We make skimmers, valves and hose fittings for pool shops, and those shops keep asking for a cleaner to sell beside them. I want a suction pool cleaner: it crawls over the floor on nothing but the filter pump's suction, with no cable in the water, and sends the dirt to the filter. Plan on 60,000 a year. We have our own toolroom, so special tooling is fine if the volume pays for it, and I'd like to buy in as little as possible. It should cost us about 22 euros to make, including the first metre of hose, and go together on our fittings line without tools.

Owners have small pumps, 6 to 8 m³/h, and the cleaner will get about 4 of that. It should manage 5 m/min on a flat floor, take grit up to 5 mm, and find its own way off walls and ladders. Thrown in any way up, it has to settle on its feet. Count on four hours a day for a 150-day season, in chlorinated water and full sun, before any part wears out. Clearing a blockage or changing a worn part must need no tools either. A blocked line can pull 0.8 bar. People haul the thing out by its hose, full of water, so allow 100 N straight along the hose. Anything tightened by hand should survive 5 N m.

Without its hose it must fit our carton, 500 x 420 x 330 mm inside, and weigh under 1.4 kg. The outlet has to take the 38 mm twist-lock hoses already in people's sheds: a 40 mm spigot with two opposite 6 mm lugs, 44.6 mm over the lugs, their centres 11 mm back from the tip. The hose must not wind itself up as the cleaner wanders.

The designer's answer:

**What 4 m³/h can do**

The only power is moving water. At 4 m³/h, or 1.1 litres a second, a 10 kPa drop is worth 11 W. A turbine could turn that into wheel drive with power to spare. But it needs reduction gears, axles and bearings that all run in sand, and blades with more than 5 mm between them. At 22 euros that is too many pieces. A hinged flap that interrupts the flow is simpler, since the checked water jolts the cleaner along. Its pivot is the trouble: at an estimated 3.6 jolts a second, four hours a day for 150 days is 7.8 million swings in grit.

So I interrupt the flow with a soft tube that has no pivot. The diaphragm is round at both ends and flattened in the middle, with an open waist of 11 x 30 mm. That is 259 mm², so the water runs at 4.3 m/s there, against 1.5 m/s in the round ends of 31.2 mm bore. The difference lowers the pressure in the waist by about 8 kPa (½ρv²: 9.2 less 1.1), and the lips snap shut. To open them again, a chamber round the diaphragm is joined to the suction downstream, through four ports and the gap between an inner and an outer pipe. The cycle then repeats by itself. I estimate 30 mm over the floor a jolt, which at 3.6 Hz gives 6.5 m/min.

**The slope of the tube**

The jolt acts along the tube, so the slope sets how much of it becomes travel. At 60 degrees to the floor only half does. At 30 degrees it is 87%, but then the hoop that meets the walls hangs about 14 mm off the floor and would drag over steps. At 45 degrees, 71% of the jolt is travel and the hoop clears the floor by 80 mm.

That hoop, the deflector, is 292 mm across and turns freely round the tube. In the direction of travel it reaches 254 mm from the middle, some 50 mm beyond the disc's fins, so it is the first rigid part to touch a wall, and it rolls along it. A fixed bumper would only lean there.

**Staying on the floor**

Round the intake lies a disc 360 mm wide, a 3 mm sheet of TPU. A stiff skirt would lift off wherever the floor curves; this one is cut by twelve slits and follows it. It has holes of 5.5 mm, flat teeth at the nose and twelve upright fins toward the hose. It can turn 15 degrees each way on the foot. The PP foot carries the cleaner on eight pads, with 6.5 mm under its sole, and the gaps between the pads add up to about 1,470 mm², far more than the waist. The pads slide on the floor, so the foot is a wear part and snaps into the frame.

To land on its feet the cleaner needs lift high up and weight low down. A foam float of about 50 cm³ sits roughly 190 mm over the floor and lifts 0.5 N. A stainless steel ballast of 155 g sits at 68 mm, in the handle on the hose side, where the hose tends to raise the cleaner. Under water it still weighs 1.3 N. The mass limit leaves some 220 g for more steel, in a larger pocket, if the landing tests ask for it.

**One frame, one cassette**

The barrel, intake, float pod and handle are a single ASA moulding, because they stand in the sun and must keep their shape. Two shells would make simpler tools but add a joint and a joining step to each of 60,000 frames. The price is a mould with two halves and slides for the barrel, the underside and the badge, so its walls and ribs carry draft from the middle plane.

The working parts form a cassette that slides into the barrel. Two housings screw together over a 54 x 2.5 mm EPDM O-ring, squeezed by a quarter. A yellow PP collar holds the cassette down. I put its thread on the outside of the frame's neck, where the mould's halves can form it; inside the barrel it would need a threaded core. The collar stops on the frame's ring, with the diaphragm's flange squeezed from 3 to 2.5 mm, and that spring keeps the thread tight.

The housings see 0.8 bar when the line is blocked. On a radius of 32 mm with a 3 mm wall that is 0.08 x 32 / 3, under 1 MPa. Buckling inward would take about 1,300 x 3³ / (4 x 32³) = 0.27 MPa. The shut diaphragm is then drawn up the tube with 0.08 x π x 17.6² = 78 N. Its flange bears on the lower housing, and its outlet on the locating sleeve. If the sleeve's two lugs of 5 x 3 mm took all of it, they would see 2.6 MPa in shear.

**Hauling it out**

The 100 N runs from the hose to the frame through a row of joints, and I check the smallest sections:

- The two twist-lock lugs are 6 mm across with a 2.4 mm hole, 47 mm² together: 2.1 MPa in shear.
- The swivel cap's ten fingers, 6.4 x 1.5 mm each: 1.0 MPa in tension, and about 6 MPa in bending, since their beads sit some 1.5 mm to the inside.
- The connector's two hooks bear on about 23 mm² each under the pipe's head: 2.2 MPa.
- The webs on which those hooks rock are 2 mm thick and 14.4 mm wide. The hook's load acts about 2.2 mm from the end of the thin part, so 50 x 2.2 / 9.6 gives about 11 MPa.
- The rockers behind the hooks are 3.6 mm thick, and the load acts about 8.7 mm from their middle: 50 x 8.7 / 32 gives about 14 MPa, the highest in the row.
- The collar's thread bears on some 310 mm²: 0.3 MPa.

The webs are why the connector is acetal, while most of its neighbours are PP: they are springs that the owner bends at every cleaning. The ledges are raked 15 degrees, so a pull draws the hooks in.

At 5 N m, and with a friction of 0.2, the collar presses on its stop with about 310 N, or 1 MPa on the thread.

The hose turns on a swivel sleeve over a polyethylene washer, with 0.3 mm of clearance a side. A rubber seal there would drag, and the hose would wind up. That leaves a small leak through the gap, still to be measured. The cap is keyed to the sleeve, so the hand has something to hold while twisting the hose on.

**Making and assembling it**

At this volume all our own solid plastic pieces are injection moulded. The float is moulded in foam, and the diaphragm in silicone over two cores that meet at the waist. The ballast is turned from bar. Only the O-ring and the corrugated hose are bought, and the cuffs are moulded straight onto the hose.

No screws are used. Ballast, plug, bumper, badge, float and pod cap go into the frame first, then the disc and foot from below. The inner pipe, band and side supports go on the diaphragm, which enters the lower housing from below. The locating sleeve twists in and the upper housing screws on. The cassette drops into the barrel, the collar tightens by hand, and the connector, already carrying deflector and swivel, clicks onto the pipe. For service the same joints open by hand: twist off the hose, press the two latches, undo the collar and lift out the cassette.

**Against the brief**

- Carton: met, against 500 x 420 x 330 mm. It is 444 mm long, 360 wide and 289 high; with the disc turned to its stop, about 448 and 370.
- Mass: estimated at 1.34 kg with half a metre of hose and its cuffs, which weigh about 160 g, so 1.18 kg without them, of the 1.4 allowed; to be weighed.
- Grit of 5 mm: the main flow's passages allow it, the tightest, apart from the disc's 1.2 mm slits, being its 5.5 mm holes. How well grains get under the disc's edge is to be tested.
- 5 m/min at 4 m³/h, leaving walls and ladders, and landing upright: to be tested.
- 100 N: met by the sums above, with 14 MPa in acetal, which yields at about 60, and at most 7 in PP, which yields at about 33. 0.8 bar: met for the housings, which would buckle at about 2.7. How far the side supports bend at full suction is to be tested, as they are slender for their 62 mm; so are the bought hose and the swelling of the diaphragm's inlet half.
- 5 N m by hand: met at the collar, at the housings' thread with about 2 MPa, and at the twist-lock, whose lugs see 5,000 / 40 / 24 = 5 MPa in shear. If the two keys between cap and swivel ended at the swivel's flange, they would bear on about 3.7 mm² each and see some 33 MPa, which is about where PP yields. So both keys reach 3 mm farther out, where the cap has no fingers. Each key bears on about 12 mm², which brings that to 33 x 3.7 / 12 = 10 MPa. The locating sleeve's lugs bear on about 4.5 mm² each: 5,000 / 54 / 4.5 = 21 MPa. The hose should click on at under 1 N m, to be tested.
- Hose fit: met, with a 40 mm spigot and two 6 mm lugs, 44.6 mm over them and 11 mm from the tip. Hose winding: the swivel turns endlessly; its drag in sandy water is to be tested.
- No tools: met for assembly and for lifting out the cassette. The foot's barbs sit in a gap of about 10 mm between the frame's flanges, so freeing them with the fingers is to be tested; if that fails, the upper flange must be cut back there.
- One season: to be tested, above all the diaphragm's 7.8 million pulses and the foot's pads. Chlorine ages acetal, so the owner can change the connector, together with the deflector and swivel that are snapped onto it. If its latches can't hold 100 N after a season, it needs another plastic.
- Pump, sun and pool water: no electrics, UV-stabilised plastics and 316 steel; ageing is to be tested.
- 22 euros: not costed; material, cycle times, assembly and tooling are to be added up, with a full metre of hose, as only half is drawn. The pivot-free drive, the single frame, PP wherever it will do and the lack of screws all serve it.

design.py (build123d, millimetres) builds the pieces and their assembly, and ends with product, the parts list, where each made piece names the folder of its shop programs. Its other words: bodies: what moves as one, the first standing still; joins: how the copies of a body hold; joints: a tree, each at 0 in the pose drawn; holds_by: the pair that keeps a setting, or hand, or load; flexible: thin and springy; stops: copies that meet at the end of a range; rolls: how it runs on the floor; order: each copy with the way it comes from, and how far; show: about six seconds of the product at work; comes_out: pulls right out; along: threaded on before the wire is fixed; limbs: a latch, tab or flap that bends as part of its piece; yearly: how many are made in a year; spec: the ratings, loads, sizes and flows of such a product; turn: leaves its place by turning; lead: screwed in along its way. Part 1 of 2:

FILE: design.py
"""Suction-side diaphragm pool cleaner. The nose is toward -x; it travels toward the hose, +x."""

import math
from functools import cache
from typing import NamedTuple

from build123d import *


class Via(NamedTuple):
    """A point that an arc passes on its way from one corner to the next."""
    u: float
    v: float


# Outlines are lists of corners (u, v), or (u, v, fillet radius); plans give one half.
DRAFT = 0.75
WALL = 2.7

# The flow tube. Its pieces are drawn in its frame: z up the tube, x toward the handle; "_S" sizes are places along it.
TUBE_ANGLE = 45
TUBE_Z = 35  # where its axis passes over the middle of the disc
TUBE = Pos(0, 0, TUBE_Z) * Rot(0, 90 - TUBE_ANGLE, 0)
TUBE_SIDE = Plane(TUBE * Plane.XZ.location)
TUBE_AXIS = Axis((0, 0, TUBE_Z), Plane(TUBE).z_dir)

# Disc
SHEET = 3
HUB_Z, HUB_TOP, HUB_R, HUB_BORE = 9.2, 11.8, 70, 50.3
RIM_R, STUB_R, STUB_ROOT_R = 152, 168, 150
POINT_PITCH, SECTORS = 10, 12
TEETH = [(191, 4), (194, 13.5), (194, 22), (192, 30.5), (187, 40), (182, 50), (179, 60), (179, 69.5),
        (179, 79), (180, 88.5), (179, 99.5), (177, 111.5)]  # tips: radius, angle from the nose
NOSE_ROOT_R = 158
FINS = 12
FIN_THICK, FIN_START_R, FIN_TIP_R, FIN_HEIGHT = 3.2, 141, 202, 25
FIN_BACK, FIN_BELLY = (176, 9.5), (192, 7.5)
SLIT, SLIT_HOLE, SLIT_R, NOSE_SLIT_R = 1.2, 7, 107, 128
HOLE = 5.5
SECTOR_HOLES = [(103, 0), (120, 0), (131, -5.3), (131, 5.3), (144, -10), (144, 0), (144, 10)]  # radius, angle from the sector's middle
LAND_PLAN = [(-66, 0), Via(-63, 32), (-53, 61, 10), (-33, 76, 10), (22, 75, 14), Via(58, 45), (70, 0)]
DISC_PLAY = 15  # degrees each way, between the foot's keys and the ends of the hub's slots

# Foot
SOLE_R, SOLE_TOP, SOLE_THICK, FOOT_NECK = 69, 9, 2.5, 50
THROAT_TOP, THROAT_WALL = 25, 2.5  # the ring that enters the frame's mouth and keeps the sole flat
PADS, PAD_R, PAD_SIZE, PAD_EDGE = 8, 59, (17, 18), 2
LUG_SPAN, LUG_Y, LUG_THICK, LUG_CATCH, LUG_TOP = (-33, 14), 62.3, 2.2, 15.3, 22
LUG_BARB, LUG_ARM, LUG_ROOM = 1.5, 13.5, 2.2  # each barb's height, its reach from the key, and the room to spring inward
LUG_GROOVE_X = -29.2
KEY_R, KEY_ANGLE, KEY_W = (57, 67), 82.5, 13  # the key under each lug: radii, angle from the nose, width

# Frame
BASE_Z, LOWER_TOP, FLANGE_REAR = 12, 15, 19
LOWER_FLANGE_PLAN = [(-60, 0), Via(-57, 30), (-47, 58, 6), (-30, 70, 6), (FLANGE_REAR, 69, 4), (25, 51, 8), (40, 47, 5), (60, 20, 12), (63, 0)]
UPPER_FLANGE_PLAN = [(-56, 0), Via(-51, 38), (-35, 74, 3), Via(-8, 74.5), (FLANGE_REAR + 1, 69, 5), (28, 38, 10), (52, 20, 10), (55, 0)]
UPPER_FLANGE_SIDE = [(-62, 30), Via(-20, 25), (58, 20.5), (58, 25), Via(-20, 29.5), (-62, 34.5)]
WEB_X, WEB_TOP, WEB_HALF = (13.6, 18), 25, 66
NECK_X, NECK_R = -6.5, 45
THROAT_R = NECK_R - WALL - 0.1  # the foot's ring fits the mouth
BARREL_R, RING_R = 39, 41
NOSE_S, NOSE_R, SHOULDER_S, RING_S, BARREL_TOP_S = -44, 33.5, 8, 109, 131.4
BIB_R, BIB_S = 30, 94  # the blend from the barrel up to its ring, on the nose side
HEEL, HEEL_HALF = [(45.5, 37), (61, 24.5, 2), (58, 14.5), (60.7, 14.5), (64, 25.5, 3), (49.5, 37)], 20
NOSE_RIB_R = 1.5
SEAT_S, BULKHEAD, INLET_BORE, BARREL_BORE = 10, 3, 18.8, (34.8, 36)
SEAT_BORE, SEAT_RIM_R, SEAT_RIM_S = 24.3, 26.6, 16  # the rim on the bulkhead that centres the cassette
# The collar's thread is on the frame's neck, not inside its barrel
COLLAR_THREAD_R, COLLAR_THREAD_S, COLLAR_TURNS, THREAD_TOP_S = 37.6, 134.2, 1.75, 141
THREAD_PITCH, THREAD_DEPTH, THREAD_CREST, THREAD_PLAY = 3, 0.9, 0.7, 0.15  # a moulded thread, as deep as will strip off its core
WINDOW = [(-9, 10.5, 1.5), (7, 19), (7, 41.5), (18, 55.5), (19.5, 100), (-9, 100, 3)]
# Raised panels on the barrel: how much thicker, how far toward the nose, how fast they fade into it, and the crease in side view
CHEEK = 0.4, 1, 11, [(-32, -40), (-38, -2, 40), (-32, 26, 14), (-12, 50), (-5, 50), (-5, -40)]
SKIRT = 1.1, 1.6, 7, [(-34, -60), (12, -60), (12, 19), (-10, 5, 25), (-22, -3, 10), (-32, -7, 6)]
BADGE_D, BADGE_FLAT, BADGE_TILT, BADGE_S, BADGE_SEAT, BADGE_DOME_R = 25, 11, 7, 2.5, 38.8, 65
BADGE_PEG, BADGE_LEG, BADGE_GRIP, BADGE_BARB = 5.2, (3, 1.2), 6.5, 0.6  # across both legs; a leg's section, length and barb
BADGE_PLACE = TUBE * Pos(-BADGE_SEAT, 0, BADGE_S) * Rot(0, -90 - BADGE_TILT, 0)

# Float arm and handle strap, seen from the side and down the tube
ARM_OUTSIDE = [(-119.5, 99.5), Via(-62, 123), (-12, 129, 8), (-12, 50.5, 9), Via(-42, 65.5), (-70, 74), (-115.5, 81.5)]
ARM_INSIDE = [(-130, 89), Via(-62, 118.2), (-15, 125.2, 5), (-15, 55.3, 5.5), Via(-42, 69.2), (-70, 77.7), (-130, 87.5)]
ARM_PLAN = [(-5, RING_R + 0.3), (-20, RING_R + 0.3, 8), (-53, 20.5, 40), (-96, 16.5, 50), (-126, 26)]
STRAP_OUTSIDE = [(5.5, 14.5, 3), Via(53, 56), (87, 113.5, 7), Via(55, 123), (18, 127, 9), (16.5, 56, 6), (5.5, 42, 12)]
STRAP_INSIDE = [(8.5, 20.5, 1.2), Via(51, 58.2), (82.3, 111.5, 4), Via(55, 119.8), (21, 123.7, 6), (19.5, 55, 9), (8.5, 41, 9)]
STRAP_PLAN = [(0, RING_R - 1), (25, RING_R - 1, 10), (55, 25, 60), (92, 14)]

# Float pod. Rows: height, front x, rear x, half width in front, half width behind
POD = [(150, -31, -21, 9, 7.5), (159, -34, -12.5, 15.5, 9), (171, -38.5, -1.5, 21, 10.5), (187, -44, 6.5, 26.5, 12.5), (204, -49.5, 8.5, 32, 14)]
POD_MOUTH = [(-160, 36), (-129.5, 23.4), (-118.5, 18.8), (-108, 13.4), (-103.5, 10.4), (-101.8, 6.5)]  # seen down the tube: x, half width
POD_LIP = [(-62, 201.3), (-19, 197.5), (16, 179.5)]
POD_BAND = [(-60, 180), (-42, 186, 8), (-36, 189, 6), (-20, 186), (20, 172), (20, 210), (-60, 210)]  # the thicker band under the rim
FLOAT = [(160, -31.5, -19.8, 11, 6.5), (174, -36.3, -7, 17.5, 8.8), (190, -41.5, 3.5, 21.5, 9), (220, -36, 2, 20, 7.5)]
CAP = [(178, -54.5, 8.5, 33.5, 13), (226, -36.5, 6, 24.5, 10.5)]
EMBLEM_FIELD = [(200, -36, -3, 20.5, 10), (224, -32, -6, 17, 7.5)]
CAP_WALL, CROWN_R, CROWN_AT, EMBLEM = 2, 210, (-115, 0, 26.5), 1.5
POD_SLOT_X, POD_SLOT_W, POD_SLOT_Z = -23.5, 6, (181, 192)
HOOK_Y, HOOK_THICK, HOOK_BARB, HOOK_TURN = 21.3, 0.95, 0.75, 16
GUIDES = [((-42.5, 0, 197.5), 180), ((-36, 24, 196.5), 100), ((-10, 16, 190.5), 68)]  # the cap's ribs: inner corner of the tip, and the way to the wall
GUIDE_REACH, GUIDE_THICK, GUIDE_HEIGHT, GUIDE_PLAY = 6, 1.4, 17, 0.15

# Ballast pocket in the handle
POCKET_X, POCKET_R, POCKET_BORE, POCKET_S = 55, 15, 12.15, (76, 127.5)
POCKET_RIBS, POCKET_RIB_PITCH, POCKET_STAY_S = 4, 10, 108
POCKET_RIB_PLAN = [(27, 26), (43, 23, 3), (POCKET_X - 1, POCKET_R - 1)]
BALLAST_D, BALLAST_NECK, BALLAST_CHAMFER, BALLAST_S = 24, 18, 1, (79, 113, 129)
PLUG_TOP_S, PLUG_CATCH_S, PLUG_BARB = 132, 116.5, 1.25
DRAIN_S, DRAIN_D = (93.5, 103.5), 4
BUMPER_THICK, BUMPER_HALF, BUMPER_START_X, BUMPER_TOP_Z, BUMPER_TEETH = 3.2, 9, 84, 66, 8
STUDS, STUD_D = [(57.5, 67.5), (77, 102)], 4.6  # where each stud's head bears inside the strap

# Cassette
GRIP_RIBS, GRIP_R = 16, 26.5
SOCKET_R, SOCKET_S, CHAMBER_R, SLEEVE_R = 21.6, (12.5, 23), 24, 25.9
SPLIT_S, HOUSING_R, HOUSING_TOP_S = 47, 32, 122
CASSETTE_THREAD_R, CASSETTE_THREAD_S, CASSETTE_TURNS, NEST_S, NEST_TOP_S = 27.9, 55.2, 1.75, 60, 70
NEST = [(SLEEVE_R + 0.6, NEST_TOP_S), (SLEEVE_R + 0.25, NEST_TOP_S - 1), (SLEEVE_R + 0.12, NEST_S)]  # the bore that takes the locating sleeve
SEAL_BORE, SEAL_CORD, SEAL_S, GLAND = 54, 2.5, 50.2, (1.85, 3.4)  # O-ring 54 x 2.5, squeezed by a quarter in a gland so deep and wide
SEAL_SEAT_R = CASSETTE_THREAD_R + THREAD_DEPTH + 2 * THREAD_PLAY
TWIST, TWIST_LUG_S, TWIST_ENTRY = 20, 64, (5.2, 12.4)
PIP_R, PIP_HEIGHT, PIP_TURN = 2.5, 0.7, 24
PORTS, PORT_W, PORT_S = 4, 12.6, 88  # the sleeve's ports reach down into the chamber, well below the band
PIPE_R, PIPE_NECK_R, PIPE_BORE, PIPE_HEAD_S, PIPE_TOP_S = 20, 18.4, 15.8, 203, 215
HEAD_FLUTES, MARK_R = 6, 1.4
HEAD_KEY_R, HEAD_KEY_W, HEAD_KEY_S = 18.2, 4, 207  # two keyways turn the head's ledges to the latches
WAIST_S, OUTLET_S = 62, 113
INLET_FLANGE_R, INLET_FLANGE_THICK = 23.6, 3  # the cassette stands on this flange of the diaphragm, and squeezes it by a sixth
FLEX_S = (27, 95)  # the part of the diaphragm that flexes
LIP_TRAVEL = 10.5  # degrees that each lip swings, from open to shut
RUBBER, END_R, WAIST_HALF = 2, 17.6, (7.5, 17)
FOLD_S, FOLD_THICK, FOLD_BARB, FOLD_Y = (48, 76), 2.6, 1, 21
OUTLET_RIBS, OUTLET_RIB_PITCH, SEAL_RIBS, SEAL_RIB_PITCH = 5, 4.5, 3, 3
# Pressed flat, the waist is 1.9 wider at each side; the supports have 2.5 of room to follow it.
SUPPORT_S, SUPPORT_W, SUPPORT_WALL, SUPPORT_Y, SUPPORT_R = (30, 92), 9, 1.5, 17.8, 21.2
INNER_R, INNER_BORE, INNER_S, BEAD_R, GROOVE_S = 14.5, 12, (98, 191), 15.7, (105, 110)
CENTRING_RIB = [(INNER_R - 1, 164), (17.3, 170), (17.3, 180), (INNER_R - 1, 185)]
BAND_S, BAND_SEAT_R = (102, 110.5), 17.9
COLLAR_R, COLLAR_TOP_S, COLLAR_BOSS_S, COLLAR_FLUTES = 41.7, 149, 155, 12
COLLAR_FLUTE_CUTS = [(10.5, 42.3, 12), (7, 47.5, 33)]  # a flute's lower and upper part: radius, distance from the axis at the skirt, lean
COLLAR_RIBS, COLLAR_RIB_S = 6, 131  # they brace its top, and lead it into the neck before the thread bites

# Connector, swivel and deflector
CONNECTOR_S, CONNECTOR_R, CONNECTOR_WAIST_R, CONNECTOR_BORE = (205, 270), 23.6, 21.8, 19.5
PILOT_S, PILOT_BORE, PILOT_SHOULDER_R = 197, 13.7, 17.4  # the spigot in the outer pipe, which seals and takes the hose's side pull
JOURNAL_R, JOURNAL_S = 24, (248, 263.5)
CAP_SEAT_R, CAP_BEAD_S = 22.5, 266
SWIVEL_CAP_R, SWIVEL_CAP_TOP_S, SWIVEL_CAP_SLITS = 28.5, 275.7, 12
LATCH_W, LATCH_PIVOT_S, LATCH_TOP_S, LATCH_PAD_S = 15, 222, 243.5, (235.5, 238.5, 241.5)
LATCH_CATCH, LATCH_RAKE, LATCH_PLAY = 2, 15, 0.6  # depth under the pipe's head, back angle, and the lift that clears that angle
LATCH_WEB, LATCH_STOP = 2, 3  # the web that bends, and the thumb's travel
NOTCH_Y, SCALLOP_TURN, SHOULDER_R = (-12, -4, 4, 12), 25, 28
SOCKET_FLAT = 17.4  # the socket is open beyond this, behind each latch
WASHER_THICK, SWIVEL_FLANGE_R, SWIVEL_FLANGE_THICK, TAIL_S = 1.2, 21.5, 1.5, 252
RUN = 0.3  # running clearance, a side
CAP_LIP_S, CAP_FINGER, CAP_BEAD = CONNECTOR_S[1] + WASHER_THICK + SWIVEL_FLANGE_THICK + RUN, 1.5, 0.9
CAP_CATCH_S = CAP_BEAD_S - 0.15  # with the room between flange and lip, the swivel's end play
CAP_NOTCH = 6.8  # notches in the cap's lip: two pass the lugs and take the sleeve's keys, the others lie over the beads
CAP_KEY_R = 24.5  # the keys reach out past the sleeve's flange, where the cap has no fingers
HOOP_R, HOOP_S = 146, (203, 214.5)
ARCHES, ARCH_CENTRE, ARCH_R, ARCH_LEAN, ARCH_TOP_S, ARCH_THICK = 3, 394, 32.5, 0.4, 268, 2.8
HUB_PLATE_R, HUB_WALL, PAD_SPAN = 29.5, 2.5, 32
FORK_R, FORK_WEB, FORK_END = 104, 3.4, 2.1  # from the slot's round end outward, a web joins the two arches of a spoke
FLARE_R = 11  # the blend at either side of a spoke's foot
HOOP = [(HOOP_R - 10, HOOP_S[0]), (HOOP_R - 6.8, HOOP_S[0]), (HOOP_R - 4, HOOP_S[0] + 4.5), (HOOP_R, HOOP_S[0] + 7, 1.5),
        (HOOP_R - 0.8, HOOP_S[1], 1.5), (HOOP_R - 4, HOOP_S[1], 1.2), (HOOP_R - 7.2, HOOP_S[0] + 5)]
DOME_TOP = [(20, ARCH_TOP_S + 1), Via(90, 246), (HOOP_R - 6.5, HOOP_S[0] + 3.5)]
DOME_UNDER = [(HOOP_R - 8.5, HOOP_S[0] + 0.6), (127, HOOP_S[0] + 1.5), Via(80, 238.5), (20, 250.5)]
CONNECTOR_TURN, DEFLECTOR_TURN, CUFF_TURN = 49, 35, 33

# Twist-lock joint of the 38 mm pool hose
SPIGOT_R, SPIGOT_BORE, LOCK_D, LOCK_R, LOCK_TURN = 20, 17.2, 6, 22.3, 28
LOCK_DEPTH, LOCK_LEAD, LOCK_PLAY = 11.5, 11, 0.3  # from the socket's mouth to the lugs, and from the lugs to the spigot's tip
HOSE_S = 303.5  # where the hose ends in its cuff; a cuff's "_Z" sizes count from there
CUFF_Z, CUFF_R, GRIP_Z, CUFF_GRIP_R, CUFF_FLUTES = (-27, 14), 23.3, -2, 27, 8
LOCK_Z = CUFF_Z[0] + LOCK_DEPTH
LOCK_S = HOSE_S + LOCK_Z
SPIGOT_TOP_S, SOCKET_FLOOR_Z = LOCK_S + LOCK_LEAD, LOCK_Z + LOCK_LEAD + LOCK_PLAY
CLICK_Y, CLICK_HEIGHT = 7, 0.95  # the narrowing, on the tongue between channel and mouth, which springs
CUFF_OVALS = [(18.2, 9.4, 0.6), (16.2, 7.2, 1.3)]  # raised rims round each channel: half length, half height, rise
HOSE_R, HOSE_ROOT_R, HOSE_BORE, HOSE_PITCH = 22.5, 20.8, 19, 5
HOSE_RIB = [(HOSE_ROOT_R, 0), (HOSE_ROOT_R, 1), (HOSE_R, 1.9), (HOSE_R, 4.1)]
HOSE_BENDS = [(25, 0), (175, 13), (275, 42), (26, 0)]  # length and turn of each stretch; half of a 1 m section


def path(*points, closed=False):
    """Lines and arcs through corners (u, v) or (u, v, fillet radius)."""
    points, edges = list(points) + [points[0]] * closed, []
    for k, (a, b) in enumerate(zip(points, points[1:])):
        if isinstance(b, Via):
            edges.append(Edge.make_three_point_arc(a[:2], tuple(b), points[k + 2][:2]))
        elif not isinstance(a, Via):
            edges.append(Edge.make_line(a[:2], b[:2]))
    return Wire(edges)


def outline(*points, on=Plane.XZ):
    """A closed sketch through such corners; on Plane.XZ they are (radius, z) of a revolve."""
    face = Face(path(*points, closed=True))
    face = face if face.normal_at().Z > 0 else -face
    for u, v, *radius in points:
        if radius:
            face = face.fillet_2d(radius[0], [face.vertices().sort_by_distance((u, v, 0))[0]])
    return on * face


def both_sides(*half):
    """The corners of an outline that is symmetric about v = 0, from those of one half."""
    return [*half, *(Via(p.u, -p.v) if isinstance(p, Via) else (p[0], -p[1], *p[2:]) for p in half[::-1] if p[1])]


def polar(radius, angle):
    """A place on the disc; the angle counts from the nose."""
    return -radius * math.cos(math.radians(angle)), radius * math.sin(math.radians(angle))


def spun(*points, axis=Axis.Z, on=Plane.XZ):
    with BuildPart() as body:
        revolve(outline(*points, on=on), axis)
    return body.part


def drafted(face, depth, taper=DRAFT):
    """A prism to both sides of a sketch on the parting plane, thinning outward."""
    with BuildPart() as body:
        extrude(face, depth, both=True, taper=taper)
    return body.part


def opening(face, depth, taper=DRAFT):
    """What the mould's halves cut through a sketch, widening outward from the parting plane."""
    normal = face.normal_at()
    with BuildPart() as body:
        for way in (normal, -normal):
            mouth = face if way.dot(normal) < 0 else -face
            extrude(Pos(way * depth) * mouth, depth, taper=taper)
    return body.part


def rib(span, thick, root, tip):
    """A rib along z that spans these x, thinning from its root to its tip."""
    with BuildPart() as body:
        with BuildSketch(Plane.XY.offset(root)):
            with Locations((sum(span) / 2, 0)):
                Rectangle(span[1] - span[0], thick)
        extrude(amount=tip - root, taper=DRAFT)
    return body.part


def thread_ridge(root, start, turns, female=False):
    """The ridge of a right-hand moulded thread on the root radius of its male part; the female ridge lies just under the male one."""
    flank, sunk = 0.6, THREAD_DEPTH + 0.6
    crest = root + THREAD_PLAY if female else root + THREAD_DEPTH
    foot = crest + sunk if female else crest - sunk
    start -= female * (THREAD_CREST + flank * (THREAD_DEPTH - THREAD_PLAY) + 0.03)
    half = THREAD_CREST / 2
    section = outline((foot, start - half - flank * sunk), (crest, start - half), (crest, start + half), (foot, start + half + flank * sunk))
    with BuildPart() as ridge:
        sweep(section, Edge.make_helix(THREAD_PITCH, THREAD_PITCH * turns, root, center=(0, 0, start)), is_frenet=True)
    return ridge.part


def sector(radii, middle, span):
    """A piece of a ring on the floor plan; its angle counts from the nose."""
    (inner, outer), (start, end) = radii, (middle - span / 2, middle + span / 2)
    return outline(polar(inner, start), Via(*polar(inner, middle)), polar(inner, end), polar(outer, end),
            Via(*polar(outer, middle)), polar(outer, start), on=Plane.XY)


# ---------------------------------------------------------------- disc and foot

def key_plan(play=0.0):
    """The foot's key at +y."""
    with BuildSketch() as plan:
        add(sector((KEY_R[0] - play, KEY_R[1] + play), KEY_ANGLE, 2 * DISC_PLAY))
        with Locations(polar(LUG_Y, KEY_ANGLE)):
            Trapezoid(KEY_W + 0.4, 20, 89, mode=Mode.INTERSECT)
    return plan.sketch


def disc_outline():
    """Flat teeth, swept toward the nose, and the stubs that carry the fins."""
    half = []
    for k in range(180 // POINT_PITCH):
        gap = k * POINT_PITCH
        root = max(NOSE_ROOT_R - k * (NOSE_ROOT_R - STUB_ROOT_R) / len(TEETH), STUB_ROOT_R)
        middle, after = gap + POINT_PITCH / 2, gap + POINT_PITCH
        half += [Via(*polar(root, gap)), polar(root + 2, gap + 0.9)]
        if k < len(TEETH):
            tip, angle = TEETH[k]
            bow, mid = 0.18 * (middle - angle), (root + tip) / 2
            half += [Via(*polar(mid, (gap + angle) / 2 + bow + 0.3)), polar(tip - 2, angle - 0.9), Via(*polar(tip, angle)), polar(tip - 2, angle + 1),
                     Via(*polar(mid, (after + angle) / 2 + bow + 0.1)), polar(root + 1.5, after - 1.1)]
        else:
            half += [polar(STUB_R, middle - 1.1), polar(STUB_R, middle + 1.1), polar(root + 2, after - 1.1)]
    return outline(*both_sides(*half[1:], Via(STUB_ROOT_R, 0)), Via(-NOSE_ROOT_R, 0), on=Plane.XY.offset(-1))


def fin():
    """One upright fin, along +x."""
    with BuildPart() as blade:
        loft([outline(*both_sides((FIN_START_R - 2, w), (FIN_TIP_R + 5, w)), on=Plane.XY.offset(z))
              for z, w in ((0, FIN_THICK / 2), (FIN_HEIGHT + 1, FIN_THICK / 2 - 0.4))], ruled=True)
        extrude(outline((FIN_START_R, SHEET), Via(*FIN_BACK), (FIN_TIP_R - 3, FIN_HEIGHT - 0.5), Via(FIN_TIP_R - 0.5, FIN_HEIGHT - 0.2),
                (FIN_TIP_R, FIN_HEIGHT - 3), Via(*FIN_BELLY), (STUB_R - 2, 0), (RIM_R, 0)),
                FIN_THICK, both=True, mode=Mode.INTERSECT)
    return blade.part


def lug_slot():
    with BuildSketch() as slot:
        add(sector((KEY_R[0] - 0.4, KEY_R[1] + 0.4), KEY_ANGLE, 2 * DISC_PLAY))
        add([Rot(0, 0, way * DISC_PLAY) * key_plan(0.4) for way in (1, -1)])
        with Locations((sum(LUG_SPAN) / 2, LUG_Y)):
            RectangleRounded(LUG_SPAN[1] - LUG_SPAN[0] + 1.5, 2 * (LUG_THICK + LUG_BARB) + 1, 1)
    return slot.sketch


def make_disc():
    reach = FIN_TIP_R
    step = 360 / SECTORS
    with BuildPart() as disc:
        revolve(outline((HUB_BORE, HUB_Z), (HUB_R, HUB_Z), (RIM_R, 0), (reach, 0), (reach, SHEET), (RIM_R, SHEET),
                        (HUB_R + 14, HUB_TOP - 1.2), (HUB_R, HUB_TOP - 0.6), (HUB_BORE, HUB_TOP - 0.6)), Axis.Z)
        extrude(disc_outline(), HUB_TOP + 2, mode=Mode.INTERSECT)
        # raised land under the frame's flange
        land = outline(*both_sides(*LAND_PLAN), on=Plane.XY.offset(HUB_Z + 0.6))
        extrude(land, HUB_TOP - HUB_Z - 0.6)
        with PolarLocations(0, FINS, -POINT_PITCH * (FINS - 1) / 2, POINT_PITCH * FINS):
            add(fin())
        with BuildSketch():
            Circle(HUB_BORE)
            for k in range(SECTORS):
                start = SLIT_R if k else NOSE_SLIT_R
                with Locations(Pos(*polar(start, k * step)) * Rot(0, 0, 180 - k * step)):
                    Circle(SLIT_HOLE / 2)
                    Rectangle(NOSE_ROOT_R + 2 - start, SLIT, align=(Align.MIN, Align.CENTER))
                with Locations(*[polar(r, (k + 0.5) * step + a) for r, a in SECTOR_HOLES]):
                    Circle(HOLE / 2)
            # the foot's lugs pass through these slots, whose ends stop the disc
            add([lug_slot(), lug_slot().mirror(Plane.XZ)])
        extrude(amount=HUB_TOP + 1, mode=Mode.SUBTRACT)
    return disc.part


def foot_lug():
    """At +y: two barbed arms spring inward from a post on the key that stops the disc. The post fills the frame's slot, so that the lug cannot tilt out."""
    (front, rear), outer, middle = LUG_SPAN, LUG_Y + LUG_THICK, polar(LUG_Y, KEY_ANGLE)[0]
    reach, back = KEY_W / 2 + LUG_ARM, LUG_Y - LUG_ROOM + 0.15
    with BuildPart() as lug:
        extrude(outline((LUG_Y, BASE_Z), (outer, BASE_Z), (outer, LUG_CATCH), (outer - 0.2, LUG_TOP - 1), (outer - 0.7, LUG_TOP), (LUG_Y + 0.15, LUG_TOP),
                        on=Plane.YZ.offset(front)), rear - front)
        for way in (1, -1):
            # each barb grows toward its arm's end, as the arm's deflection does
            loft([outline((outer - 1, LUG_CATCH), (outer + barb, LUG_CATCH), (outer + barb - 0.05, LUG_CATCH + 1.5), (outer - 1, LUG_TOP - 0.5),
                          on=Plane.YZ.offset(middle + way * run)) for run, barb in ((KEY_W / 2 + 2, 0.15), (reach, LUG_BARB))], ruled=True)
            extrude(outline((back, BASE_Z), (LUG_Y + 1, BASE_Z), (LUG_Y + 1, LUG_TOP - 1), (back + 0.05, LUG_CATCH + 1),
                            on=Plane.YZ.offset(middle + way * (KEY_W / 2 - 2))), 1, both=True)
        with Locations((middle + 1, LUG_Y, LUG_CATCH + 1)):
            add(rib((-1.2, 1.2), 10, LUG_TOP - LUG_CATCH, 0), mode=Mode.SUBTRACT)
        with Locations((LUG_GROOVE_X, outer + 1, LUG_CATCH)):
            add(rib((-0.9, 0.9), 4.2, LUG_TOP - LUG_CATCH + 1, 0), mode=Mode.SUBTRACT)
        extrude(Pos(0, 0, SOLE_TOP) * key_plan(), BASE_Z - SOLE_TOP)
    return lug.part


def throat_bore():
    bore = THROAT_R - THROAT_WALL
    return Pos(NECK_X, 0, 0) * spun((0, 0), (bore + 0.2, 0), (bore - 0.15, THROAT_TOP), (0, THROAT_TOP))


def make_foot():
    plate, deck = SOLE_TOP - SOLE_THICK, BASE_Z - SOLE_THICK
    with BuildPart() as foot:
        revolve(outline((0, deck), (FOOT_NECK - SOLE_THICK, deck), (FOOT_NECK - SOLE_THICK + 0.1, plate), (SOLE_R, plate), (SOLE_R, SOLE_TOP),
                        (FOOT_NECK, SOLE_TOP), (FOOT_NECK, BASE_Z), (0, BASE_Z)), Axis.Z)
        # the throat runs out toward the rear, under the frame's bulkhead
        with BuildPart():
            add(Pos(NECK_X, 0, 0) * spun((0, BASE_Z), (THROAT_R, BASE_Z), (THROAT_R - 0.2, THROAT_TOP - 1.5), (THROAT_R - 1, THROAT_TOP), (0, THROAT_TOP)))
            split(bisect_by=Plane(TUBE).offset(SEAT_S - BULKHEAD - 1), keep=Keep.BOTTOM)
        add(throat_bore(), mode=Mode.SUBTRACT)
        # hollow pads carry the sole; water and dirt come in between them
        pads = PolarLocations(PAD_R, PADS, 180 / PADS).locations
        with BuildSketch(Plane.XY.offset(plate)):
            with Locations(*pads):
                RectangleRounded(*PAD_SIZE, 7.5)
        extrude(amount=-plate, taper=12)
        fillet(foot.edges().group_by(Axis.Z)[0], PAD_EDGE)
        with BuildSketch(Plane.XY.offset(SOLE_TOP)):
            with Locations(*pads):
                RectangleRounded(PAD_SIZE[0] - 4, PAD_SIZE[1] - 4, 5.5)
        extrude(amount=-plate, taper=12, mode=Mode.SUBTRACT)
        add([foot_lug(), foot_lug().mirror(Plane.XZ)])
        with Locations(*[(*polar(LUG_Y, side * KEY_ANGLE), plate) for side in (1, -1)]):
            Cone(4.2, 3.6, SOLE_THICK - 0.5, align=(Align.CENTER, Align.CENTER, Align.MIN), mode=Mode.SUBTRACT)
    return foot.part


# ---------------------------------------------------------------- frame

def barrel(extra=0.0, fade=0.0):
    """The tube with its bullet nose, so much thicker all round and so much slimmer at the tip."""
    r, drop = BARREL_R + extra, BARREL_R - NOSE_R + fade
    return TUBE * spun((0, NOSE_S), (r - drop, NOSE_S), Via(r - drop / 4, (NOSE_S + SHOULDER_S) / 2),
            (r, SHOULDER_S), (r + 0.2, RING_S), (0, RING_S), on=Plane.YZ)


def pod_section(z, front, rear, wide, narrow):
    """A wedge with bowed sides and round corners."""
    bow, corner = wide / 8, min(3.5, (rear - front) / 4)
    half = [(front + bow, wide, corner), Via((front + rear) / 2, (wide + narrow) / 2 + (rear - front) / 16), (rear - narrow / 10, narrow, corner)]
    return outline(*both_sides(*half, Via(rear, 0)), Via(front, 0), on=Plane.XY.offset(z))


def lofted(rows, inset=0.0):
    with BuildPart() as body:
        loft([pod_section(z, front + inset, rear - inset, wide - inset, narrow - inset) for z, front, rear, wide, narrow in rows])
    return body.part


def over_lip(side=1):
    """All that lies above the pod's rim, or below it."""
    with BuildPart() as room:
        extrude(outline(*POD_LIP, (POD_LIP[-1][0], 200 + side * 60), (POD_LIP[0][0], 200 + side * 60)), 45, both=True)
    return room.part


def pod_room(wall=WALL):
    """The float's room. Its core draws out along the tube."""
    with BuildPart() as room:
        loft([pod_section(z, front + wall, rear + 6, wide - wall, narrow - wall + 0.6) for z, front, rear, wide, narrow in POD])
        extrude(outline(*both_sides(*[(x + WALL - wall, y + WALL - wall) for x, y in POD_MOUTH]), on=Plane(TUBE).offset(112)),
                -70, taper=0.6, mode=Mode.INTERSECT)
        split(bisect_by=Plane.XY.offset(POD[0][0] + wall))
    return room.part


def arm():
    """Both legs of the float arm and the ribs that join them along the barrel."""
    with BuildPart() as legs:
        add(drafted(outline(*ARM_OUTSIDE, on=TUBE_SIDE), RING_R + 1))
        add(opening(outline(*ARM_INSIDE, on=TUBE_SIDE), RING_R + 1), mode=Mode.SUBTRACT)
        extrude(outline(*both_sides(*ARM_PLAN), on=Plane(TUBE).offset(40)), 100, mode=Mode.INTERSECT)
    return legs.part


def strap_outline():
    return outline(*STRAP_OUTSIDE, on=TUBE_SIDE)


def strap_inside():
    return outline(*STRAP_INSIDE, on=TUBE_SIDE)


def handle():
    """The strap on the hose side, and the ribbed ballast pocket that it carries."""
    with BuildPart() as strap:
        add(drafted(strap_outline(), RING_R + 1))
        add(opening(strap_inside(), RING_R + 1), mode=Mode.SUBTRACT)
        extrude(outline(*both_sides(*STRAP_PLAN), on=Plane(TUBE)), 140, mode=Mode.INTERSECT)
        add(TUBE * Pos(POCKET_X, 0, 0) * spun((0, POCKET_S[0] - 0.5), (POCKET_R, POCKET_S[0], 3), (POCKET_R, POCKET_S[1]), (0, POCKET_S[1])))
        add(drafted(outline((BARREL_R - 3, POCKET_S[0] + 1), (POCKET_X - POCKET_BORE, POCKET_S[0] + 1),
                (POCKET_X - POCKET_BORE, 122), (BARREL_R - 3, 122), on=TUBE_SIDE), 1.5))
        for k in range(POCKET_RIBS):
            s = POCKET_S[0] + 2.5 + k * POCKET_RIB_PITCH
            with BuildPart():
                add(drafted(outline((20, s - 1.3), (POCKET_X, s - 1.3), (POCKET_X, s + 1.3), (20, s + 1.3), on=TUBE_SIDE), 30))
                extrude(outline(*both_sides(*POCKET_RIB_PLAN), on=Plane(TUBE).offset(s - 2)), 4, mode=Mode.INTERSECT)
        # a stay from the pocket to the strap's corner
        low, high, corner = POCKET_STAY_S - 1.2, POCKET_STAY_S + 1.2, STRAP_INSIDE[2][0]
        add(drafted(outline((POCKET_X, low), (corner - 1.2, low), (corner, high), (POCKET_X, high), on=TUBE_SIDE), POCKET_BORE))
    return strap.part


def flanges():
    with BuildPart() as lower:
        extrude(outline(*both_sides(*LOWER_FLANGE_PLAN), on=Plane.XY.offset(BASE_Z)), 5)
        extrude(outline(*both_sides((BASE_Z - 1, 75), (LOWER_TOP - 0.2, 75), (LOWER_TOP + 0.8, 0)), on=Plane((0, 0, 0), (0, 0, 1), (-1, 0, 0))),
                70, both=True, mode=Mode.INTERSECT)
    with BuildPart() as upper:
        add(drafted(outline(*UPPER_FLANGE_SIDE), 76))
        extrude(outline(*both_sides(*UPPER_FLANGE_PLAN), on=Plane.XY), 40, mode=Mode.INTERSECT)
    # the foot's lugs bear on this web between the flanges
    front, rear = WEB_X
    with BuildPart() as web:
        add(drafted(outline((front, LOWER_TOP - 1), (rear, LOWER_TOP - 1), (rear, WEB_TOP), (front, WEB_TOP)), WEB_HALF, 0.6))
    # the heel ties their tails to the handle, and a rib stands between them at the nose
    nose_rib = Pos(NECK_X - NECK_R, 0, LOWER_TOP) * Solid.make_cylinder(NOSE_RIB_R, UPPER_FLANGE_SIDE[0][1] - LOWER_TOP)
    return [lower.part, upper.part, web.part, drafted(outline(*HEEL), HEEL_HALF), nose_rib]


def intake_shell(inset=0.0):
    """The bell over the intake: round toward the nose, and straight from there back to the bulkhead."""
    r, low = NECK_R - inset, BASE_Z + (0 if inset else 1)
    side = [(r + 0.35, low), (r, 28 - inset / 4, 6), (r - 9, 43 - inset / 4, 20), (r - 22, 53 - inset / 2)]
    with BuildPart() as shell:
        add(Pos(NECK_X, 0, 0) * spun((0, low), *side, (0, side[-1][1])))
        with BuildPart():
            extrude(outline((0, low), *side, (0, side[-1][1]), on=Plane.YZ.offset(NECK_X)), 50)
            mirror(about=Plane.XZ)
            if not inset:
                add(opening(outline((-40, SEAT_S), (70, SEAT_S), (70, 70), (-40, 70), on=TUBE_SIDE), NECK_R + 5), mode=Mode.SUBTRACT)
        if not inset:
            add(opening(outline((16, 14), (45, SEAT_S - 0.2), (70, SEAT_S - 0.2), (70, 50), (16, 50), on=TUBE_SIDE), NECK_R + 5), mode=Mode.SUBTRACT)
    return shell.part


@cache
def frame_blank():
    """The frame's outside, as the two halves of its mould leave it."""
    with BuildPart() as tube:
        add(barrel())
        add(TUBE * spun((0, RING_S - 4), (BARREL_R - 0.5, RING_S - 4), (RING_R, RING_S + 1), (RING_R, BARREL_TOP_S - 0.1), (COLLAR_THREAD_R, BARREL_TOP_S),
                        (COLLAR_THREAD_R, THREAD_TOP_S), (0, THREAD_TOP_S)))
        add(TUBE * thread_ridge(COLLAR_THREAD_R, COLLAR_THREAD_S, COLLAR_TURNS))
        loft([TUBE * Pos(BIB_R - front, 0, s) * Face(Wire.make_circle(BIB_R)) for front, s in ((BARREL_R, BIB_S), (RING_R - 0.1, RING_S + 1.5))])
        for thicker, forward, fade, crease in (CHEEK, SKIRT):
            with BuildPart():
                add(Pos(Plane(TUBE).x_dir * -forward) * barrel(thicker, fade))
                add(drafted(outline(*crease, on=TUBE_SIDE), RING_R + 1, 2), mode=Mode.INTERSECT)
        extrude(outline((-70, -20), (40, -20), (40, BASE_Z + 1), (20, BASE_Z + 1), (10, 24), (-70, 33)), 50, both=True, mode=Mode.SUBTRACT)
    with BuildPart() as pod:
        add(lofted(POD))
        fillet(pod.faces().sort_by(Axis.Z)[0].edges(), 1.8)
        with BuildPart():
            add(lofted(POD, -0.7))
            add(drafted(outline(*POD_BAND), 40, 2), mode=Mode.INTERSECT)
        add(over_lip(), mode=Mode.SUBTRACT)
    with BuildPart() as frame:
        add(tube.part)
        add(intake_shell())
        add(flanges())
        add(opening(outline(*WINDOW, on=TUBE_SIDE), RING_R + 2), mode=Mode.SUBTRACT)
        add(handle())
        add(arm())
        add(pod.part)
        with BuildSketch(Plane(BADGE_PLACE).offset(1.5)):
            Circle(BADGE_D / 2 + 1.6)
        extrude(amount=-5.5, taper=-30)
        # the slots in which the cap's hooks catch
        half, (low, catch) = POD_SLOT_W / 2, POD_SLOT_Z
        slot = outline((POD_SLOT_X - half - 0.5, low, 1), (POD_SLOT_X + half, low, 1),
                (POD_SLOT_X + half + 0.5, catch + 0.1, 1), (POD_SLOT_X - half, catch + 0.1, 1))
        add(opening(slot, 30, 0.5), mode=Mode.SUBTRACT)
        # the pocket's drain holes, and the holes in which its plug catches
        for s in DRAIN_S:
            add(opening(TUBE_SIDE * Pos(POCKET_X + 2, s) * Face(Wire.make_circle(DRAIN_D / 2)), POCKET_R + 1), mode=Mode.SUBTRACT)
        add(opening(TUBE_SIDE * Pos(POCKET_X, PLUG_CATCH_S - 1.5) * Face.make_rect(7, 3.8), POCKET_R + 1), mode=Mode.SUBTRACT)
    return frame.part


def barrel_bore():
    """The room for the cassette, with its seat on the bulkhead and two pairs of keys that stand between its grip ribs."""
    under, (low, high) = SEAT_S - BULKHEAD - 1, BARREL_BORE
    seat = [(SEAT_BORE - 0.05, SEAT_S), (SEAT_BORE + 0.05, SEAT_RIM_S - 1), (SEAT_BORE + 0.7, SEAT_RIM_S), (SEAT_RIM_R, SEAT_RIM_S), (SEAT_RIM_R + 0.1, SEAT_S)]
    with BuildPart() as room:
        revolve(outline((0, under), (INLET_BORE - 0.05, under), (INLET_BORE, SEAT_S), *seat, (low, SEAT_S), (high, THREAD_TOP_S - 0.4),
                        (high + 0.4, THREAD_TOP_S), (0, THREAD_TOP_S), on=Plane.YZ), Axis.Z)
        with Locations(*[Rot(0, 0, turn) * Pos(0, y, 0) for turn in (0, 180) for y in (2.2, -2.2)]):
            add(rib((SEAT_BORE + 0.8, SEAT_RIM_R + 1), 1.8, SEAT_S - 1, SEAT_RIM_S + 4), mode=Mode.SUBTRACT)
    return TUBE * room.part


def pocket_bore():
    """The ballast's room. A groove cores out the wall where the pocket meets the barrel's ring."""
    with BuildPart() as room:
        revolve(outline((0, BALLAST_S[0]), (POCKET_BORE, BALLAST_S[0]), (POCKET_BORE + 0.55, POCKET_S[1] - 0.5),
                        (POCKET_BORE + 1, POCKET_S[1]), (0, POCKET_S[1])), Axis.Z)
        add(rib((COLLAR_R - POCKET_X, 0), POCKET_R - 1, POCKET_S[1], RING_S + 2))
    return TUBE * Pos(POCKET_X, 0, 0) * room.part


def mouth():
    """The intake, from the foot up to the bulkhead. Its core draws out toward the handle, across the tube."""
    under = SEAT_S - BULKHEAD
    with BuildPart() as room:
        add(barrel(-WALL))
        extrude(outline((-60, -70), (60, -70), (60, -32), (-60, -29), on=TUBE_SIDE), NECK_R, both=True, mode=Mode.SUBTRACT)
        add(intake_shell(WALL))
        extrude(outline((-60, -70), (70, -70), (70, under + 0.9), (-60, under - 0.9), on=TUBE_SIDE), NECK_R + 1, both=True, mode=Mode.INTERSECT)
        # a boss behind the badge gives its legs their length
        with BuildSketch(Plane(BADGE_PLACE).offset(0.1 - BADGE_GRIP)):
            RectangleRounded(BADGE_PEG + 3, BADGE_PEG + 3.5, 1)
        extrude(amount=BADGE_GRIP - 1, taper=-BADGE_TILT - 2, mode=Mode.SUBTRACT)
    return room.part


def underside_holes():
    """Slots for the foot's lugs, with room for their barbs to spring inward, and holes for the bumper's studs."""
    front, rear, depth = LUG_SPAN[0] - 0.2, LUG_SPAN[1] - 0.8, LOWER_TOP - BASE_Z + 1
    inner, outer = LUG_Y - LUG_ROOM, LUG_Y + LUG_THICK + 0.2
    with BuildPart() as holes:
        for side in (1, -1):
            slot = outline((front, BASE_Z), (rear + depth + 0.2, BASE_Z), (rear, BASE_Z + depth),
                    (front, BASE_Z + depth), on=Plane.XZ.offset(side * (inner + outer) / 2))
            extrude(slot, (outer - inner) / 2, both=True)
        with Locations(*[TUBE * Pos(x - 2, 0, s) * Rot(0, 90, 0) for x, s in STUDS]):
            Cone(STUD_D / 2, STUD_D / 2 + 0.2, 12, align=(Align.CENTER, Align.CENTER, Align.MIN))
    return holes.part


def badge_outline(extra=0.0):
    with BuildSketch() as shape:
        Circle(BADGE_D / 2 + extra)
        with Locations((-BADGE_FLAT - extra, 0)):
            Rectangle(BADGE_D, BADGE_D, align=(Align.MAX, Align.CENTER), mode=Mode.SUBTRACT)
    return shape.sketch


def badge_recess():
    with BuildPart() as recess:
        extrude(badge_outline(0.15), 3, taper=-BADGE_TILT - 2)
        # the hole for its legs, which flares at the mouth
        loft([Pos(0, 0, z) * Face.make_rect(BADGE_LEG[0] + 0.4 + (z + BADGE_GRIP) / 3, BADGE_PEG + play) for z, play in ((-BADGE_GRIP, 0.2), (-1, 0.4), (0, 1.4))],
             ruled=True)
    return BADGE_PLACE * recess.part


def make_frame():
    with BuildPart() as frame:
        add(frame_blank())
        for room in (barrel_bore(), mouth(), pocket_bore(), pod_room(), underside_holes(), badge_recess()):
            add(room, mode=Mode.SUBTRACT)
    return frame.part


def make_badge():
    peg, grip, dome, (wide, thick) = BADGE_PEG / 2, BADGE_GRIP, BADGE_DOME_R, BADGE_LEG
    leg = [(peg - thick - 0.3, 0), (peg + 0.3, 0), (peg, -0.5), (peg, -grip), (peg + BADGE_BARB, -grip), (peg + BADGE_BARB, -grip - 0.5),
           (peg - 0.3, -grip - 2.5), (peg - thick, -grip - 2.5), (peg - thick, -0.5)]
    with BuildPart() as badge:
        extrude(badge_outline(), 3.5, taper=2)
        with Locations(Pos(0, 0, 3 - dome) * Rot(90, 0, 0)):
            Sphere(dome, mode=Mode.INTERSECT)
        # two flat, barbed legs
        with PolarLocations(0, 2):
            add(Solid.extrude(outline(*leg, on=Plane.YZ.offset(-wide / 2)), (wide, 0, 0)))
    return badge.part


def crown(extra=0.0):
    return Pos(CROWN_AT) * Rot(90, 0, 0) * Solid.make_sphere(CROWN_R + extra)


def cap_room():
    with BuildPart() as room:
        add(lofted(CAP, CAP_WALL))
        add(crown(-CAP_WALL), mode=Mode.INTERSECT)
    return room.part


def cap_hook():
    """Hangs from a pad on the cap's side wall, at +y, parallel to the pod's wall, and catches in its slot."""
    (low, catch), top, rim = POD_SLOT_Z, CAP[-1][0], POD_LIP[0][1]
    across = Plane(Pos(POD_SLOT_X, HOOK_Y, 0) * Rot(0, 0, -HOOK_TURN) * Plane.YZ.location)
    tip, lean = HOOK_THICK + HOOK_BARB, -math.tan(math.radians(0.6))
    with BuildPart() as hook:
        with BuildPart():
            extrude(outline((12, catch), (12, top), (lean * (top - low), top), (lean * (catch - low), catch), on=across), POD_SLOT_W, both=True)
            add(cap_room(), mode=Mode.INTERSECT)
            add(over_lip(), mode=Mode.INTERSECT)
        extrude(outline((lean * 0.6, low + 0.6), (0.9, low + 0.6), (tip, catch - 1.1), (tip, catch - 0.3), (HOOK_THICK, catch - 0.3),
                (HOOK_THICK, rim), (lean * (rim - low), rim), on=across), POD_SLOT_W, both=True)
        add(Pos(POD_SLOT_X, 0, 0) * Rot(0, 0, 90) * rib((0, 40), POD_SLOT_W - 0.4, top, low), mode=Mode.INTERSECT)
    return hook.part


@cache
def cap_blank():
    with BuildPart() as cap:
        add(lofted(CAP))
        add(crown(), mode=Mode.INTERSECT)
        fillet(cap.faces().filter_by(GeomType.SPHERE).edges(), 2.5)
        # raised field for the emblem
        with BuildPart():
            add(lofted(EMBLEM_FIELD))
            add(crown(EMBLEM), mode=Mode.INTERSECT)
        add(over_lip(-1), mode=Mode.SUBTRACT)
    return cap.part


def cap_guides():
    """Ribs square to the cap's wall, one in front and two at each side."""
    with BuildPart() as guides:
        with Locations(*[Pos(x, side * y, z) * Rot(0, 0, side * turn) for (x, y, z), turn in GUIDES for side in ((1, -1) if y else (1,))]):
            add(rib((0, GUIDE_REACH), GUIDE_THICK, GUIDE_HEIGHT, 0))
    return guides.part


def make_pod_cap():
    with BuildPart() as cap:
        add(cap_blank())
        with BuildPart(mode=Mode.SUBTRACT):
            add(cap_room())
            add(cap_guides(), mode=Mode.SUBTRACT)
        # the ribs' tips stand in the pod's mouth, and keep a side push off the hooks
        with BuildPart():
            add(cap_guides())
            add(pod_room(WALL + GUIDE_PLAY), mode=Mode.INTERSECT)
            add(over_lip(), mode=Mode.SUBTRACT)
        add([cap_hook(), cap_hook().mirror(Plane.XZ)])
    return cap.part


def make_float():
    with BuildPart() as block:
        loft([pod_section(*row) for row in FLOAT], ruled=True)
        add(crown(0.4 - CAP_WALL), mode=Mode.INTERSECT)
    return block.part


def make_ballast():
    r, neck, edge = BALLAST_D / 2, BALLAST_NECK / 2, BALLAST_CHAMFER
    shoulder, length = BALLAST_S[1] - BALLAST_S[0], BALLAST_S[2] - BALLAST_S[0]
    with BuildPart() as ballast:
        revolve(outline((0, 0), (r, 0), (r, shoulder - edge), (r - edge, shoulder), (neck, shoulder),
                        (neck, length - edge), (neck - edge, length), (0, length)), Axis.Z)
    return ballast.part


def make_ballast_plug():
    skirt, bottom, rim = POCKET_BORE + 0.1, BALLAST_S[1] + 0.2, POCKET_S[1]
    with BuildPart() as plug:
        revolve(outline((0, PLUG_TOP_S - 2.5), (skirt - 1.8, PLUG_TOP_S - 2.5), (skirt - 1.6, bottom), (skirt - 0.5, bottom), (skirt, bottom + 1),
                        (skirt + 0.15, rim), (POCKET_R, rim), (POCKET_R - 0.5, PLUG_TOP_S, 2), (0, PLUG_TOP_S)), Axis.Z)
        with Locations((-POCKET_X, 0, rim)):
            Cone(COLLAR_R + 0.2, COLLAR_R + 0.4, PLUG_TOP_S - rim, align=(Align.CENTER, Align.CENTER, Align.MIN), mode=Mode.SUBTRACT)
        # two barbs, each on a tongue between slits
        with BuildPart():
            revolve(outline((skirt - 1, PLUG_CATCH_S - 3), (skirt - 0.2, PLUG_CATCH_S - 3), (skirt + PLUG_BARB, PLUG_CATCH_S - 0.5),
                            (skirt + PLUG_BARB, PLUG_CATCH_S), (skirt - 1, PLUG_CATCH_S)), Axis.Z)
            Box(5, 2 * POCKET_R, 2 * rim, mode=Mode.INTERSECT)
        with Locations(*[Pos(x, 0, 0) * Rot(0, 0, 90) for x in (4.2, -4.2)]):
            add(rib((-POCKET_R, POCKET_R), 2.6, bottom, rim - 0.3), mode=Mode.SUBTRACT)
    return plug.part

def make_bumper():
    """The toothed wear strip round the handle's corner."""
    strap = strap_outline()
    with BuildSketch(Plane.XZ) as strip:
        add(Plane.XZ.to_local_coords(strap))
        offset(amount=BUMPER_THICK)
        add(Plane.XZ.to_local_coords(strap), mode=Mode.SUBTRACT)
        with Locations((BUMPER_START_X, BUMPER_TOP_Z)):
            Rectangle(80, 60, align=(Align.MIN, Align.MAX), mode=Mode.INTERSECT)
        sole = strip.edges().sort_by(SortBy.LENGTH)[-1]
        with Locations(*[sole @ ((k + 0.5) / BUMPER_TEETH) for k in range(BUMPER_TEETH)]):
            Circle(1.4, mode=Mode.SUBTRACT)
    with BuildPart() as bumper:
        extrude(strip.sketch, BUMPER_HALF, both=True)
        for x, s in STUDS:
            with Locations(TUBE * Pos(x, 0, s) * Rot(0, -90, 0)):
                Cylinder(STUD_D / 2, 6.3, align=(Align.CENTER, Align.CENTER, Align.MAX))
            with BuildPart():
                with Locations(TUBE * Pos(x + 3, 0, s) * Rot(0, -90, 0)):
                    Cone(STUD_D / 2 + 1.9, STUD_D / 2 - 0.7, 7, align=(Align.CENTER, Align.CENTER, Align.MIN))
                extrude(strap_inside(), BUMPER_HALF, both=True, mode=Mode.INTERSECT)
    return bumper.part


# ---------------------------------------------------------------- cassette

def twist_slots():
    """Two L-shaped slots in the lower housing's rim, for the lugs of the locating sleeve"""
    (near, far), floor, roof = TWIST_ENTRY, TWIST_LUG_S - 1.75, TWIST_LUG_S + 1.75
    with BuildPart() as slots:
        extrude(outline((-2.8, floor), (far, floor), (far, NEST_TOP_S + 1), (near, NEST_TOP_S + 1), (near, roof), (-2.8, roof), on=Plane.YZ.offset(18)), 12)
        add(slots.part.rotate(Axis.Z, 180))
    return slots.part


def make_lower_housing():
    """The diaphragm goes in from below, and is pushed home by its flange."""
    root, spigot, (end, socket), (depth, width) = CASSETTE_THREAD_R, SEAT_BORE - 0.15, SOCKET_S, GLAND
    land, groove, (low, high) = SEAL_SEAT_R - THREAD_PLAY, SEAL_SEAT_R - depth, (SEAL_S - width / 2, SEAL_S + width / 2)
    with BuildPart() as housing:
        revolve(outline((SOCKET_R + 0.5, end), (spigot - 0.6, end), (spigot - 0.1, end + 1),
                        (spigot + 0.1, socket), (GRIP_R + 0.1, 27), (GRIP_R + 0.4, SPLIT_S - 5), (HOUSING_R, SPLIT_S - 1.8), (HOUSING_R, SPLIT_S - 0.1),
                        (land, SPLIT_S), (land, low - 0.05), (groove, low + 0.05), (groove, high - 0.05),
                        (land, high + 0.05), (land, high + 0.9), (root, high + 1.6),
                        (root, NEST_TOP_S), *NEST, (CHAMBER_R + 0.35, NEST_S), (CHAMBER_R, 27.5), (SOCKET_R + 0.1, socket), (SOCKET_R, end + 1.5)), Axis.Z)
        add(thread_ridge(root, CASSETTE_THREAD_S, CASSETTE_TURNS))
        # grip ribs, which end just over the rim of the frame's seat
        with BuildPart():
            with PolarLocations(0, GRIP_RIBS, 180 / GRIP_RIBS):
                add(rib((SOCKET_R, GRIP_R), 2.4, 27.5, SEAT_RIM_S + 0.6))
            add(spun((0, end), (SOCKET_R + 1, end), (SOCKET_R + 1, socket), (CHAMBER_R + 1.2, 27.5), (0, 27.5)), mode=Mode.SUBTRACT)
        add(twist_slots(), mode=Mode.SUBTRACT)
    return housing.part


def make_seal():
    with BuildPart() as seal:
        Torus((SEAL_BORE + SEAL_CORD) / 2, SEAL_CORD / 2)
    return seal.part


def sleeve_room():
    return spun((0, NEST_S), (CHAMBER_R + 0.15, NEST_S), (CHAMBER_R - 0.25, SUPPORT_S[1] + 0.5), (19.5, BAND_S[0] - 2), (19.3, OUTLET_S), (0, OUTLET_S))


def make_locating_sleeve():
    """Holds the diaphragm's outlet and the inner pipe down; its ports join the chamber to the gap between the pipes"""
    top = OUTLET_S + 2.2
    with BuildPart() as sleeve:
        revolve(outline((0, NEST_S), (SLEEVE_R - 0.4, NEST_S), (SLEEVE_R - 0.05, NEST_S + 1), (SLEEVE_R, TWIST_LUG_S),
                        (SLEEVE_R - 0.35, SUPPORT_S[1] + 1.3), (21.3, BAND_S[0] - 1), (21.1, top, 1.5), (0, top)), Axis.Z)
        with PolarLocations(SLEEVE_R, 2):
            with Locations((0.3, 0, TWIST_LUG_S)):
                Box(2.8, 5, 3)
        # two pips spring out into the slots' entries as the lugs reach home
        with PolarLocations(SLEEVE_R + PIP_HEIGHT - PIP_R, 2, PIP_TURN):
            with Locations((0, 0, TWIST_LUG_S)):
                Sphere(PIP_R, rotation=(0, 0, 180))
        add(sleeve_room(), mode=Mode.SUBTRACT)
        Cylinder(INNER_R + 0.3, 2 * top + 2, mode=Mode.SUBTRACT)
        with PolarLocations(0, PORTS, 180 / PORTS):
            add(rib((INNER_BORE, SLEEVE_R + 1), PORT_W, top + 1, PORT_S), mode=Mode.SUBTRACT)
    return sleeve.part


def ledge_s(y):
    """The underside of the pipe's head where a latch takes it: it rises toward the neck, so that a pull draws the hook in."""
    return PIPE_HEAD_S + (PIPE_R - y) * math.tan(math.radians(LATCH_RAKE))


def make_upper_housing():
    """The chamber's cover and the outer pipe, with the head that the connector latches under."""
    bore, neck, roof = CASSETTE_THREAD_R + THREAD_DEPTH + THREAD_PLAY, PIPE_HEAD_S - 8, HOUSING_TOP_S - 2.5
    flat = PIPE_R - LATCH_CATCH
    with BuildPart() as housing:
        revolve(outline((SEAL_SEAT_R + 0.7, SPLIT_S), (HOUSING_R + 0.2, SPLIT_S), (HOUSING_R - 1, HOUSING_TOP_S, 4), (PIPE_R + 0.8, HOUSING_TOP_S),
                        (PIPE_R, neck - 4), (PIPE_NECK_R, neck), (PIPE_NECK_R, PIPE_HEAD_S - 0.1),
                        (PIPE_R, PIPE_HEAD_S), (PIPE_R - 0.15, PIPE_TOP_S - 1), (PIPE_R - 0.8, PIPE_TOP_S), (PIPE_BORE + 0.4, PIPE_TOP_S), (PIPE_BORE, PIPE_TOP_S - 0.6),
                        (PIPE_BORE + 0.2, neck), (PIPE_R - 2.4, neck - 5), (PIPE_R - 1.5, roof, 1),
                        (bore - 0.95, roof, 2), (bore + 0.02, NEST_S + 3.5), (SEAL_SEAT_R + 0.02, SPLIT_S + 1.8)), Axis.Z)
        add(thread_ridge(CASSETTE_THREAD_R, CASSETTE_THREAD_S + THREAD_PITCH / 4, CASSETTE_TURNS - 0.25, female=True).rotate(Axis.Z, 90 - CONNECTOR_TURN))
        ledge = outline((flat, ledge_s(flat)), (PIPE_R + 1, ledge_s(PIPE_R + 1)), (PIPE_R + 1, neck + 0.5), (flat, neck + 1.5), on=Plane.YZ)
        add([opening(ledge, PIPE_R / 2, 0.5), opening(ledge, PIPE_R / 2, 0.5).mirror(Plane.XZ)], mode=Mode.SUBTRACT)
        with PolarLocations(PIPE_R + 10.6, HEAD_FLUTES):
            with Locations((0, 0, PIPE_HEAD_S + 1.5)):
                Cone(10.8, 12, PIPE_TOP_S - PIPE_HEAD_S, align=(Align.CENTER, Align.CENTER, Align.MIN), mode=Mode.SUBTRACT)
        with PolarLocations(0, 2):
            add(rib((HEAD_KEY_R - 0.2, PIPE_R + 1), HEAD_KEY_W + 0.4, PIPE_TOP_S + 1, HEAD_KEY_S), mode=Mode.SUBTRACT)
        # index marks on the neck, under the keyways
        with PolarLocations(PIPE_R - MARK_R - 0.1, 2):
            with Locations((0, 0, neck - 3.5)):
                Cylinder(MARK_R, 6.5, align=(Align.CENTER, Align.CENTER, Align.MIN))
    return housing.part


def waist(inset=0.0):
    """The diaphragm between its round ends: flattened across x, so that the two lips can meet."""
    (low, high), (thin, wide) = FLEX_S, WAIST_HALF
    rows = [(low, END_R, END_R), (low + 5, END_R - 0.8, END_R - 0.1), (WAIST_S - 16, thin + 3, wide + 0.2), (WAIST_S, thin, wide),
            (WAIST_S + 14, thin + 2.5, wide + 0.2), (high - 5, END_R - 0.9, END_R - 0.1), (high, END_R, END_R)]
    with BuildPart() as body:
        loft([Pos(0, 0, s) * Face(Wire([Edge.make_ellipse(across - inset, along - inset, Plane.XY.rotated((0, 0, 90)))])) for s, along, across in rows])
    return body.part


def diaphragm_bore():
    (low, high), bore = FLEX_S, END_R - RUBBER
    with BuildPart() as room:
        add(waist(RUBBER))
        revolve(outline((0, SEAT_S), (INLET_BORE, SEAT_S), (INLET_BORE - 0.3, SOCKET_S[1] - 2), (bore, low), (0, low), on=Plane.YZ), Axis.Z)
        revolve(outline((0, high), (bore, high), (bore, GROOVE_S[0]), (INNER_R, GROOVE_S[0] + 0.5), (INNER_R, GROOVE_S[1] - 0.5),
                        (bore, GROOVE_S[1]), (bore, OUTLET_S), (0, OUTLET_S), on=Plane.YZ), Axis.Z)
    return room.part
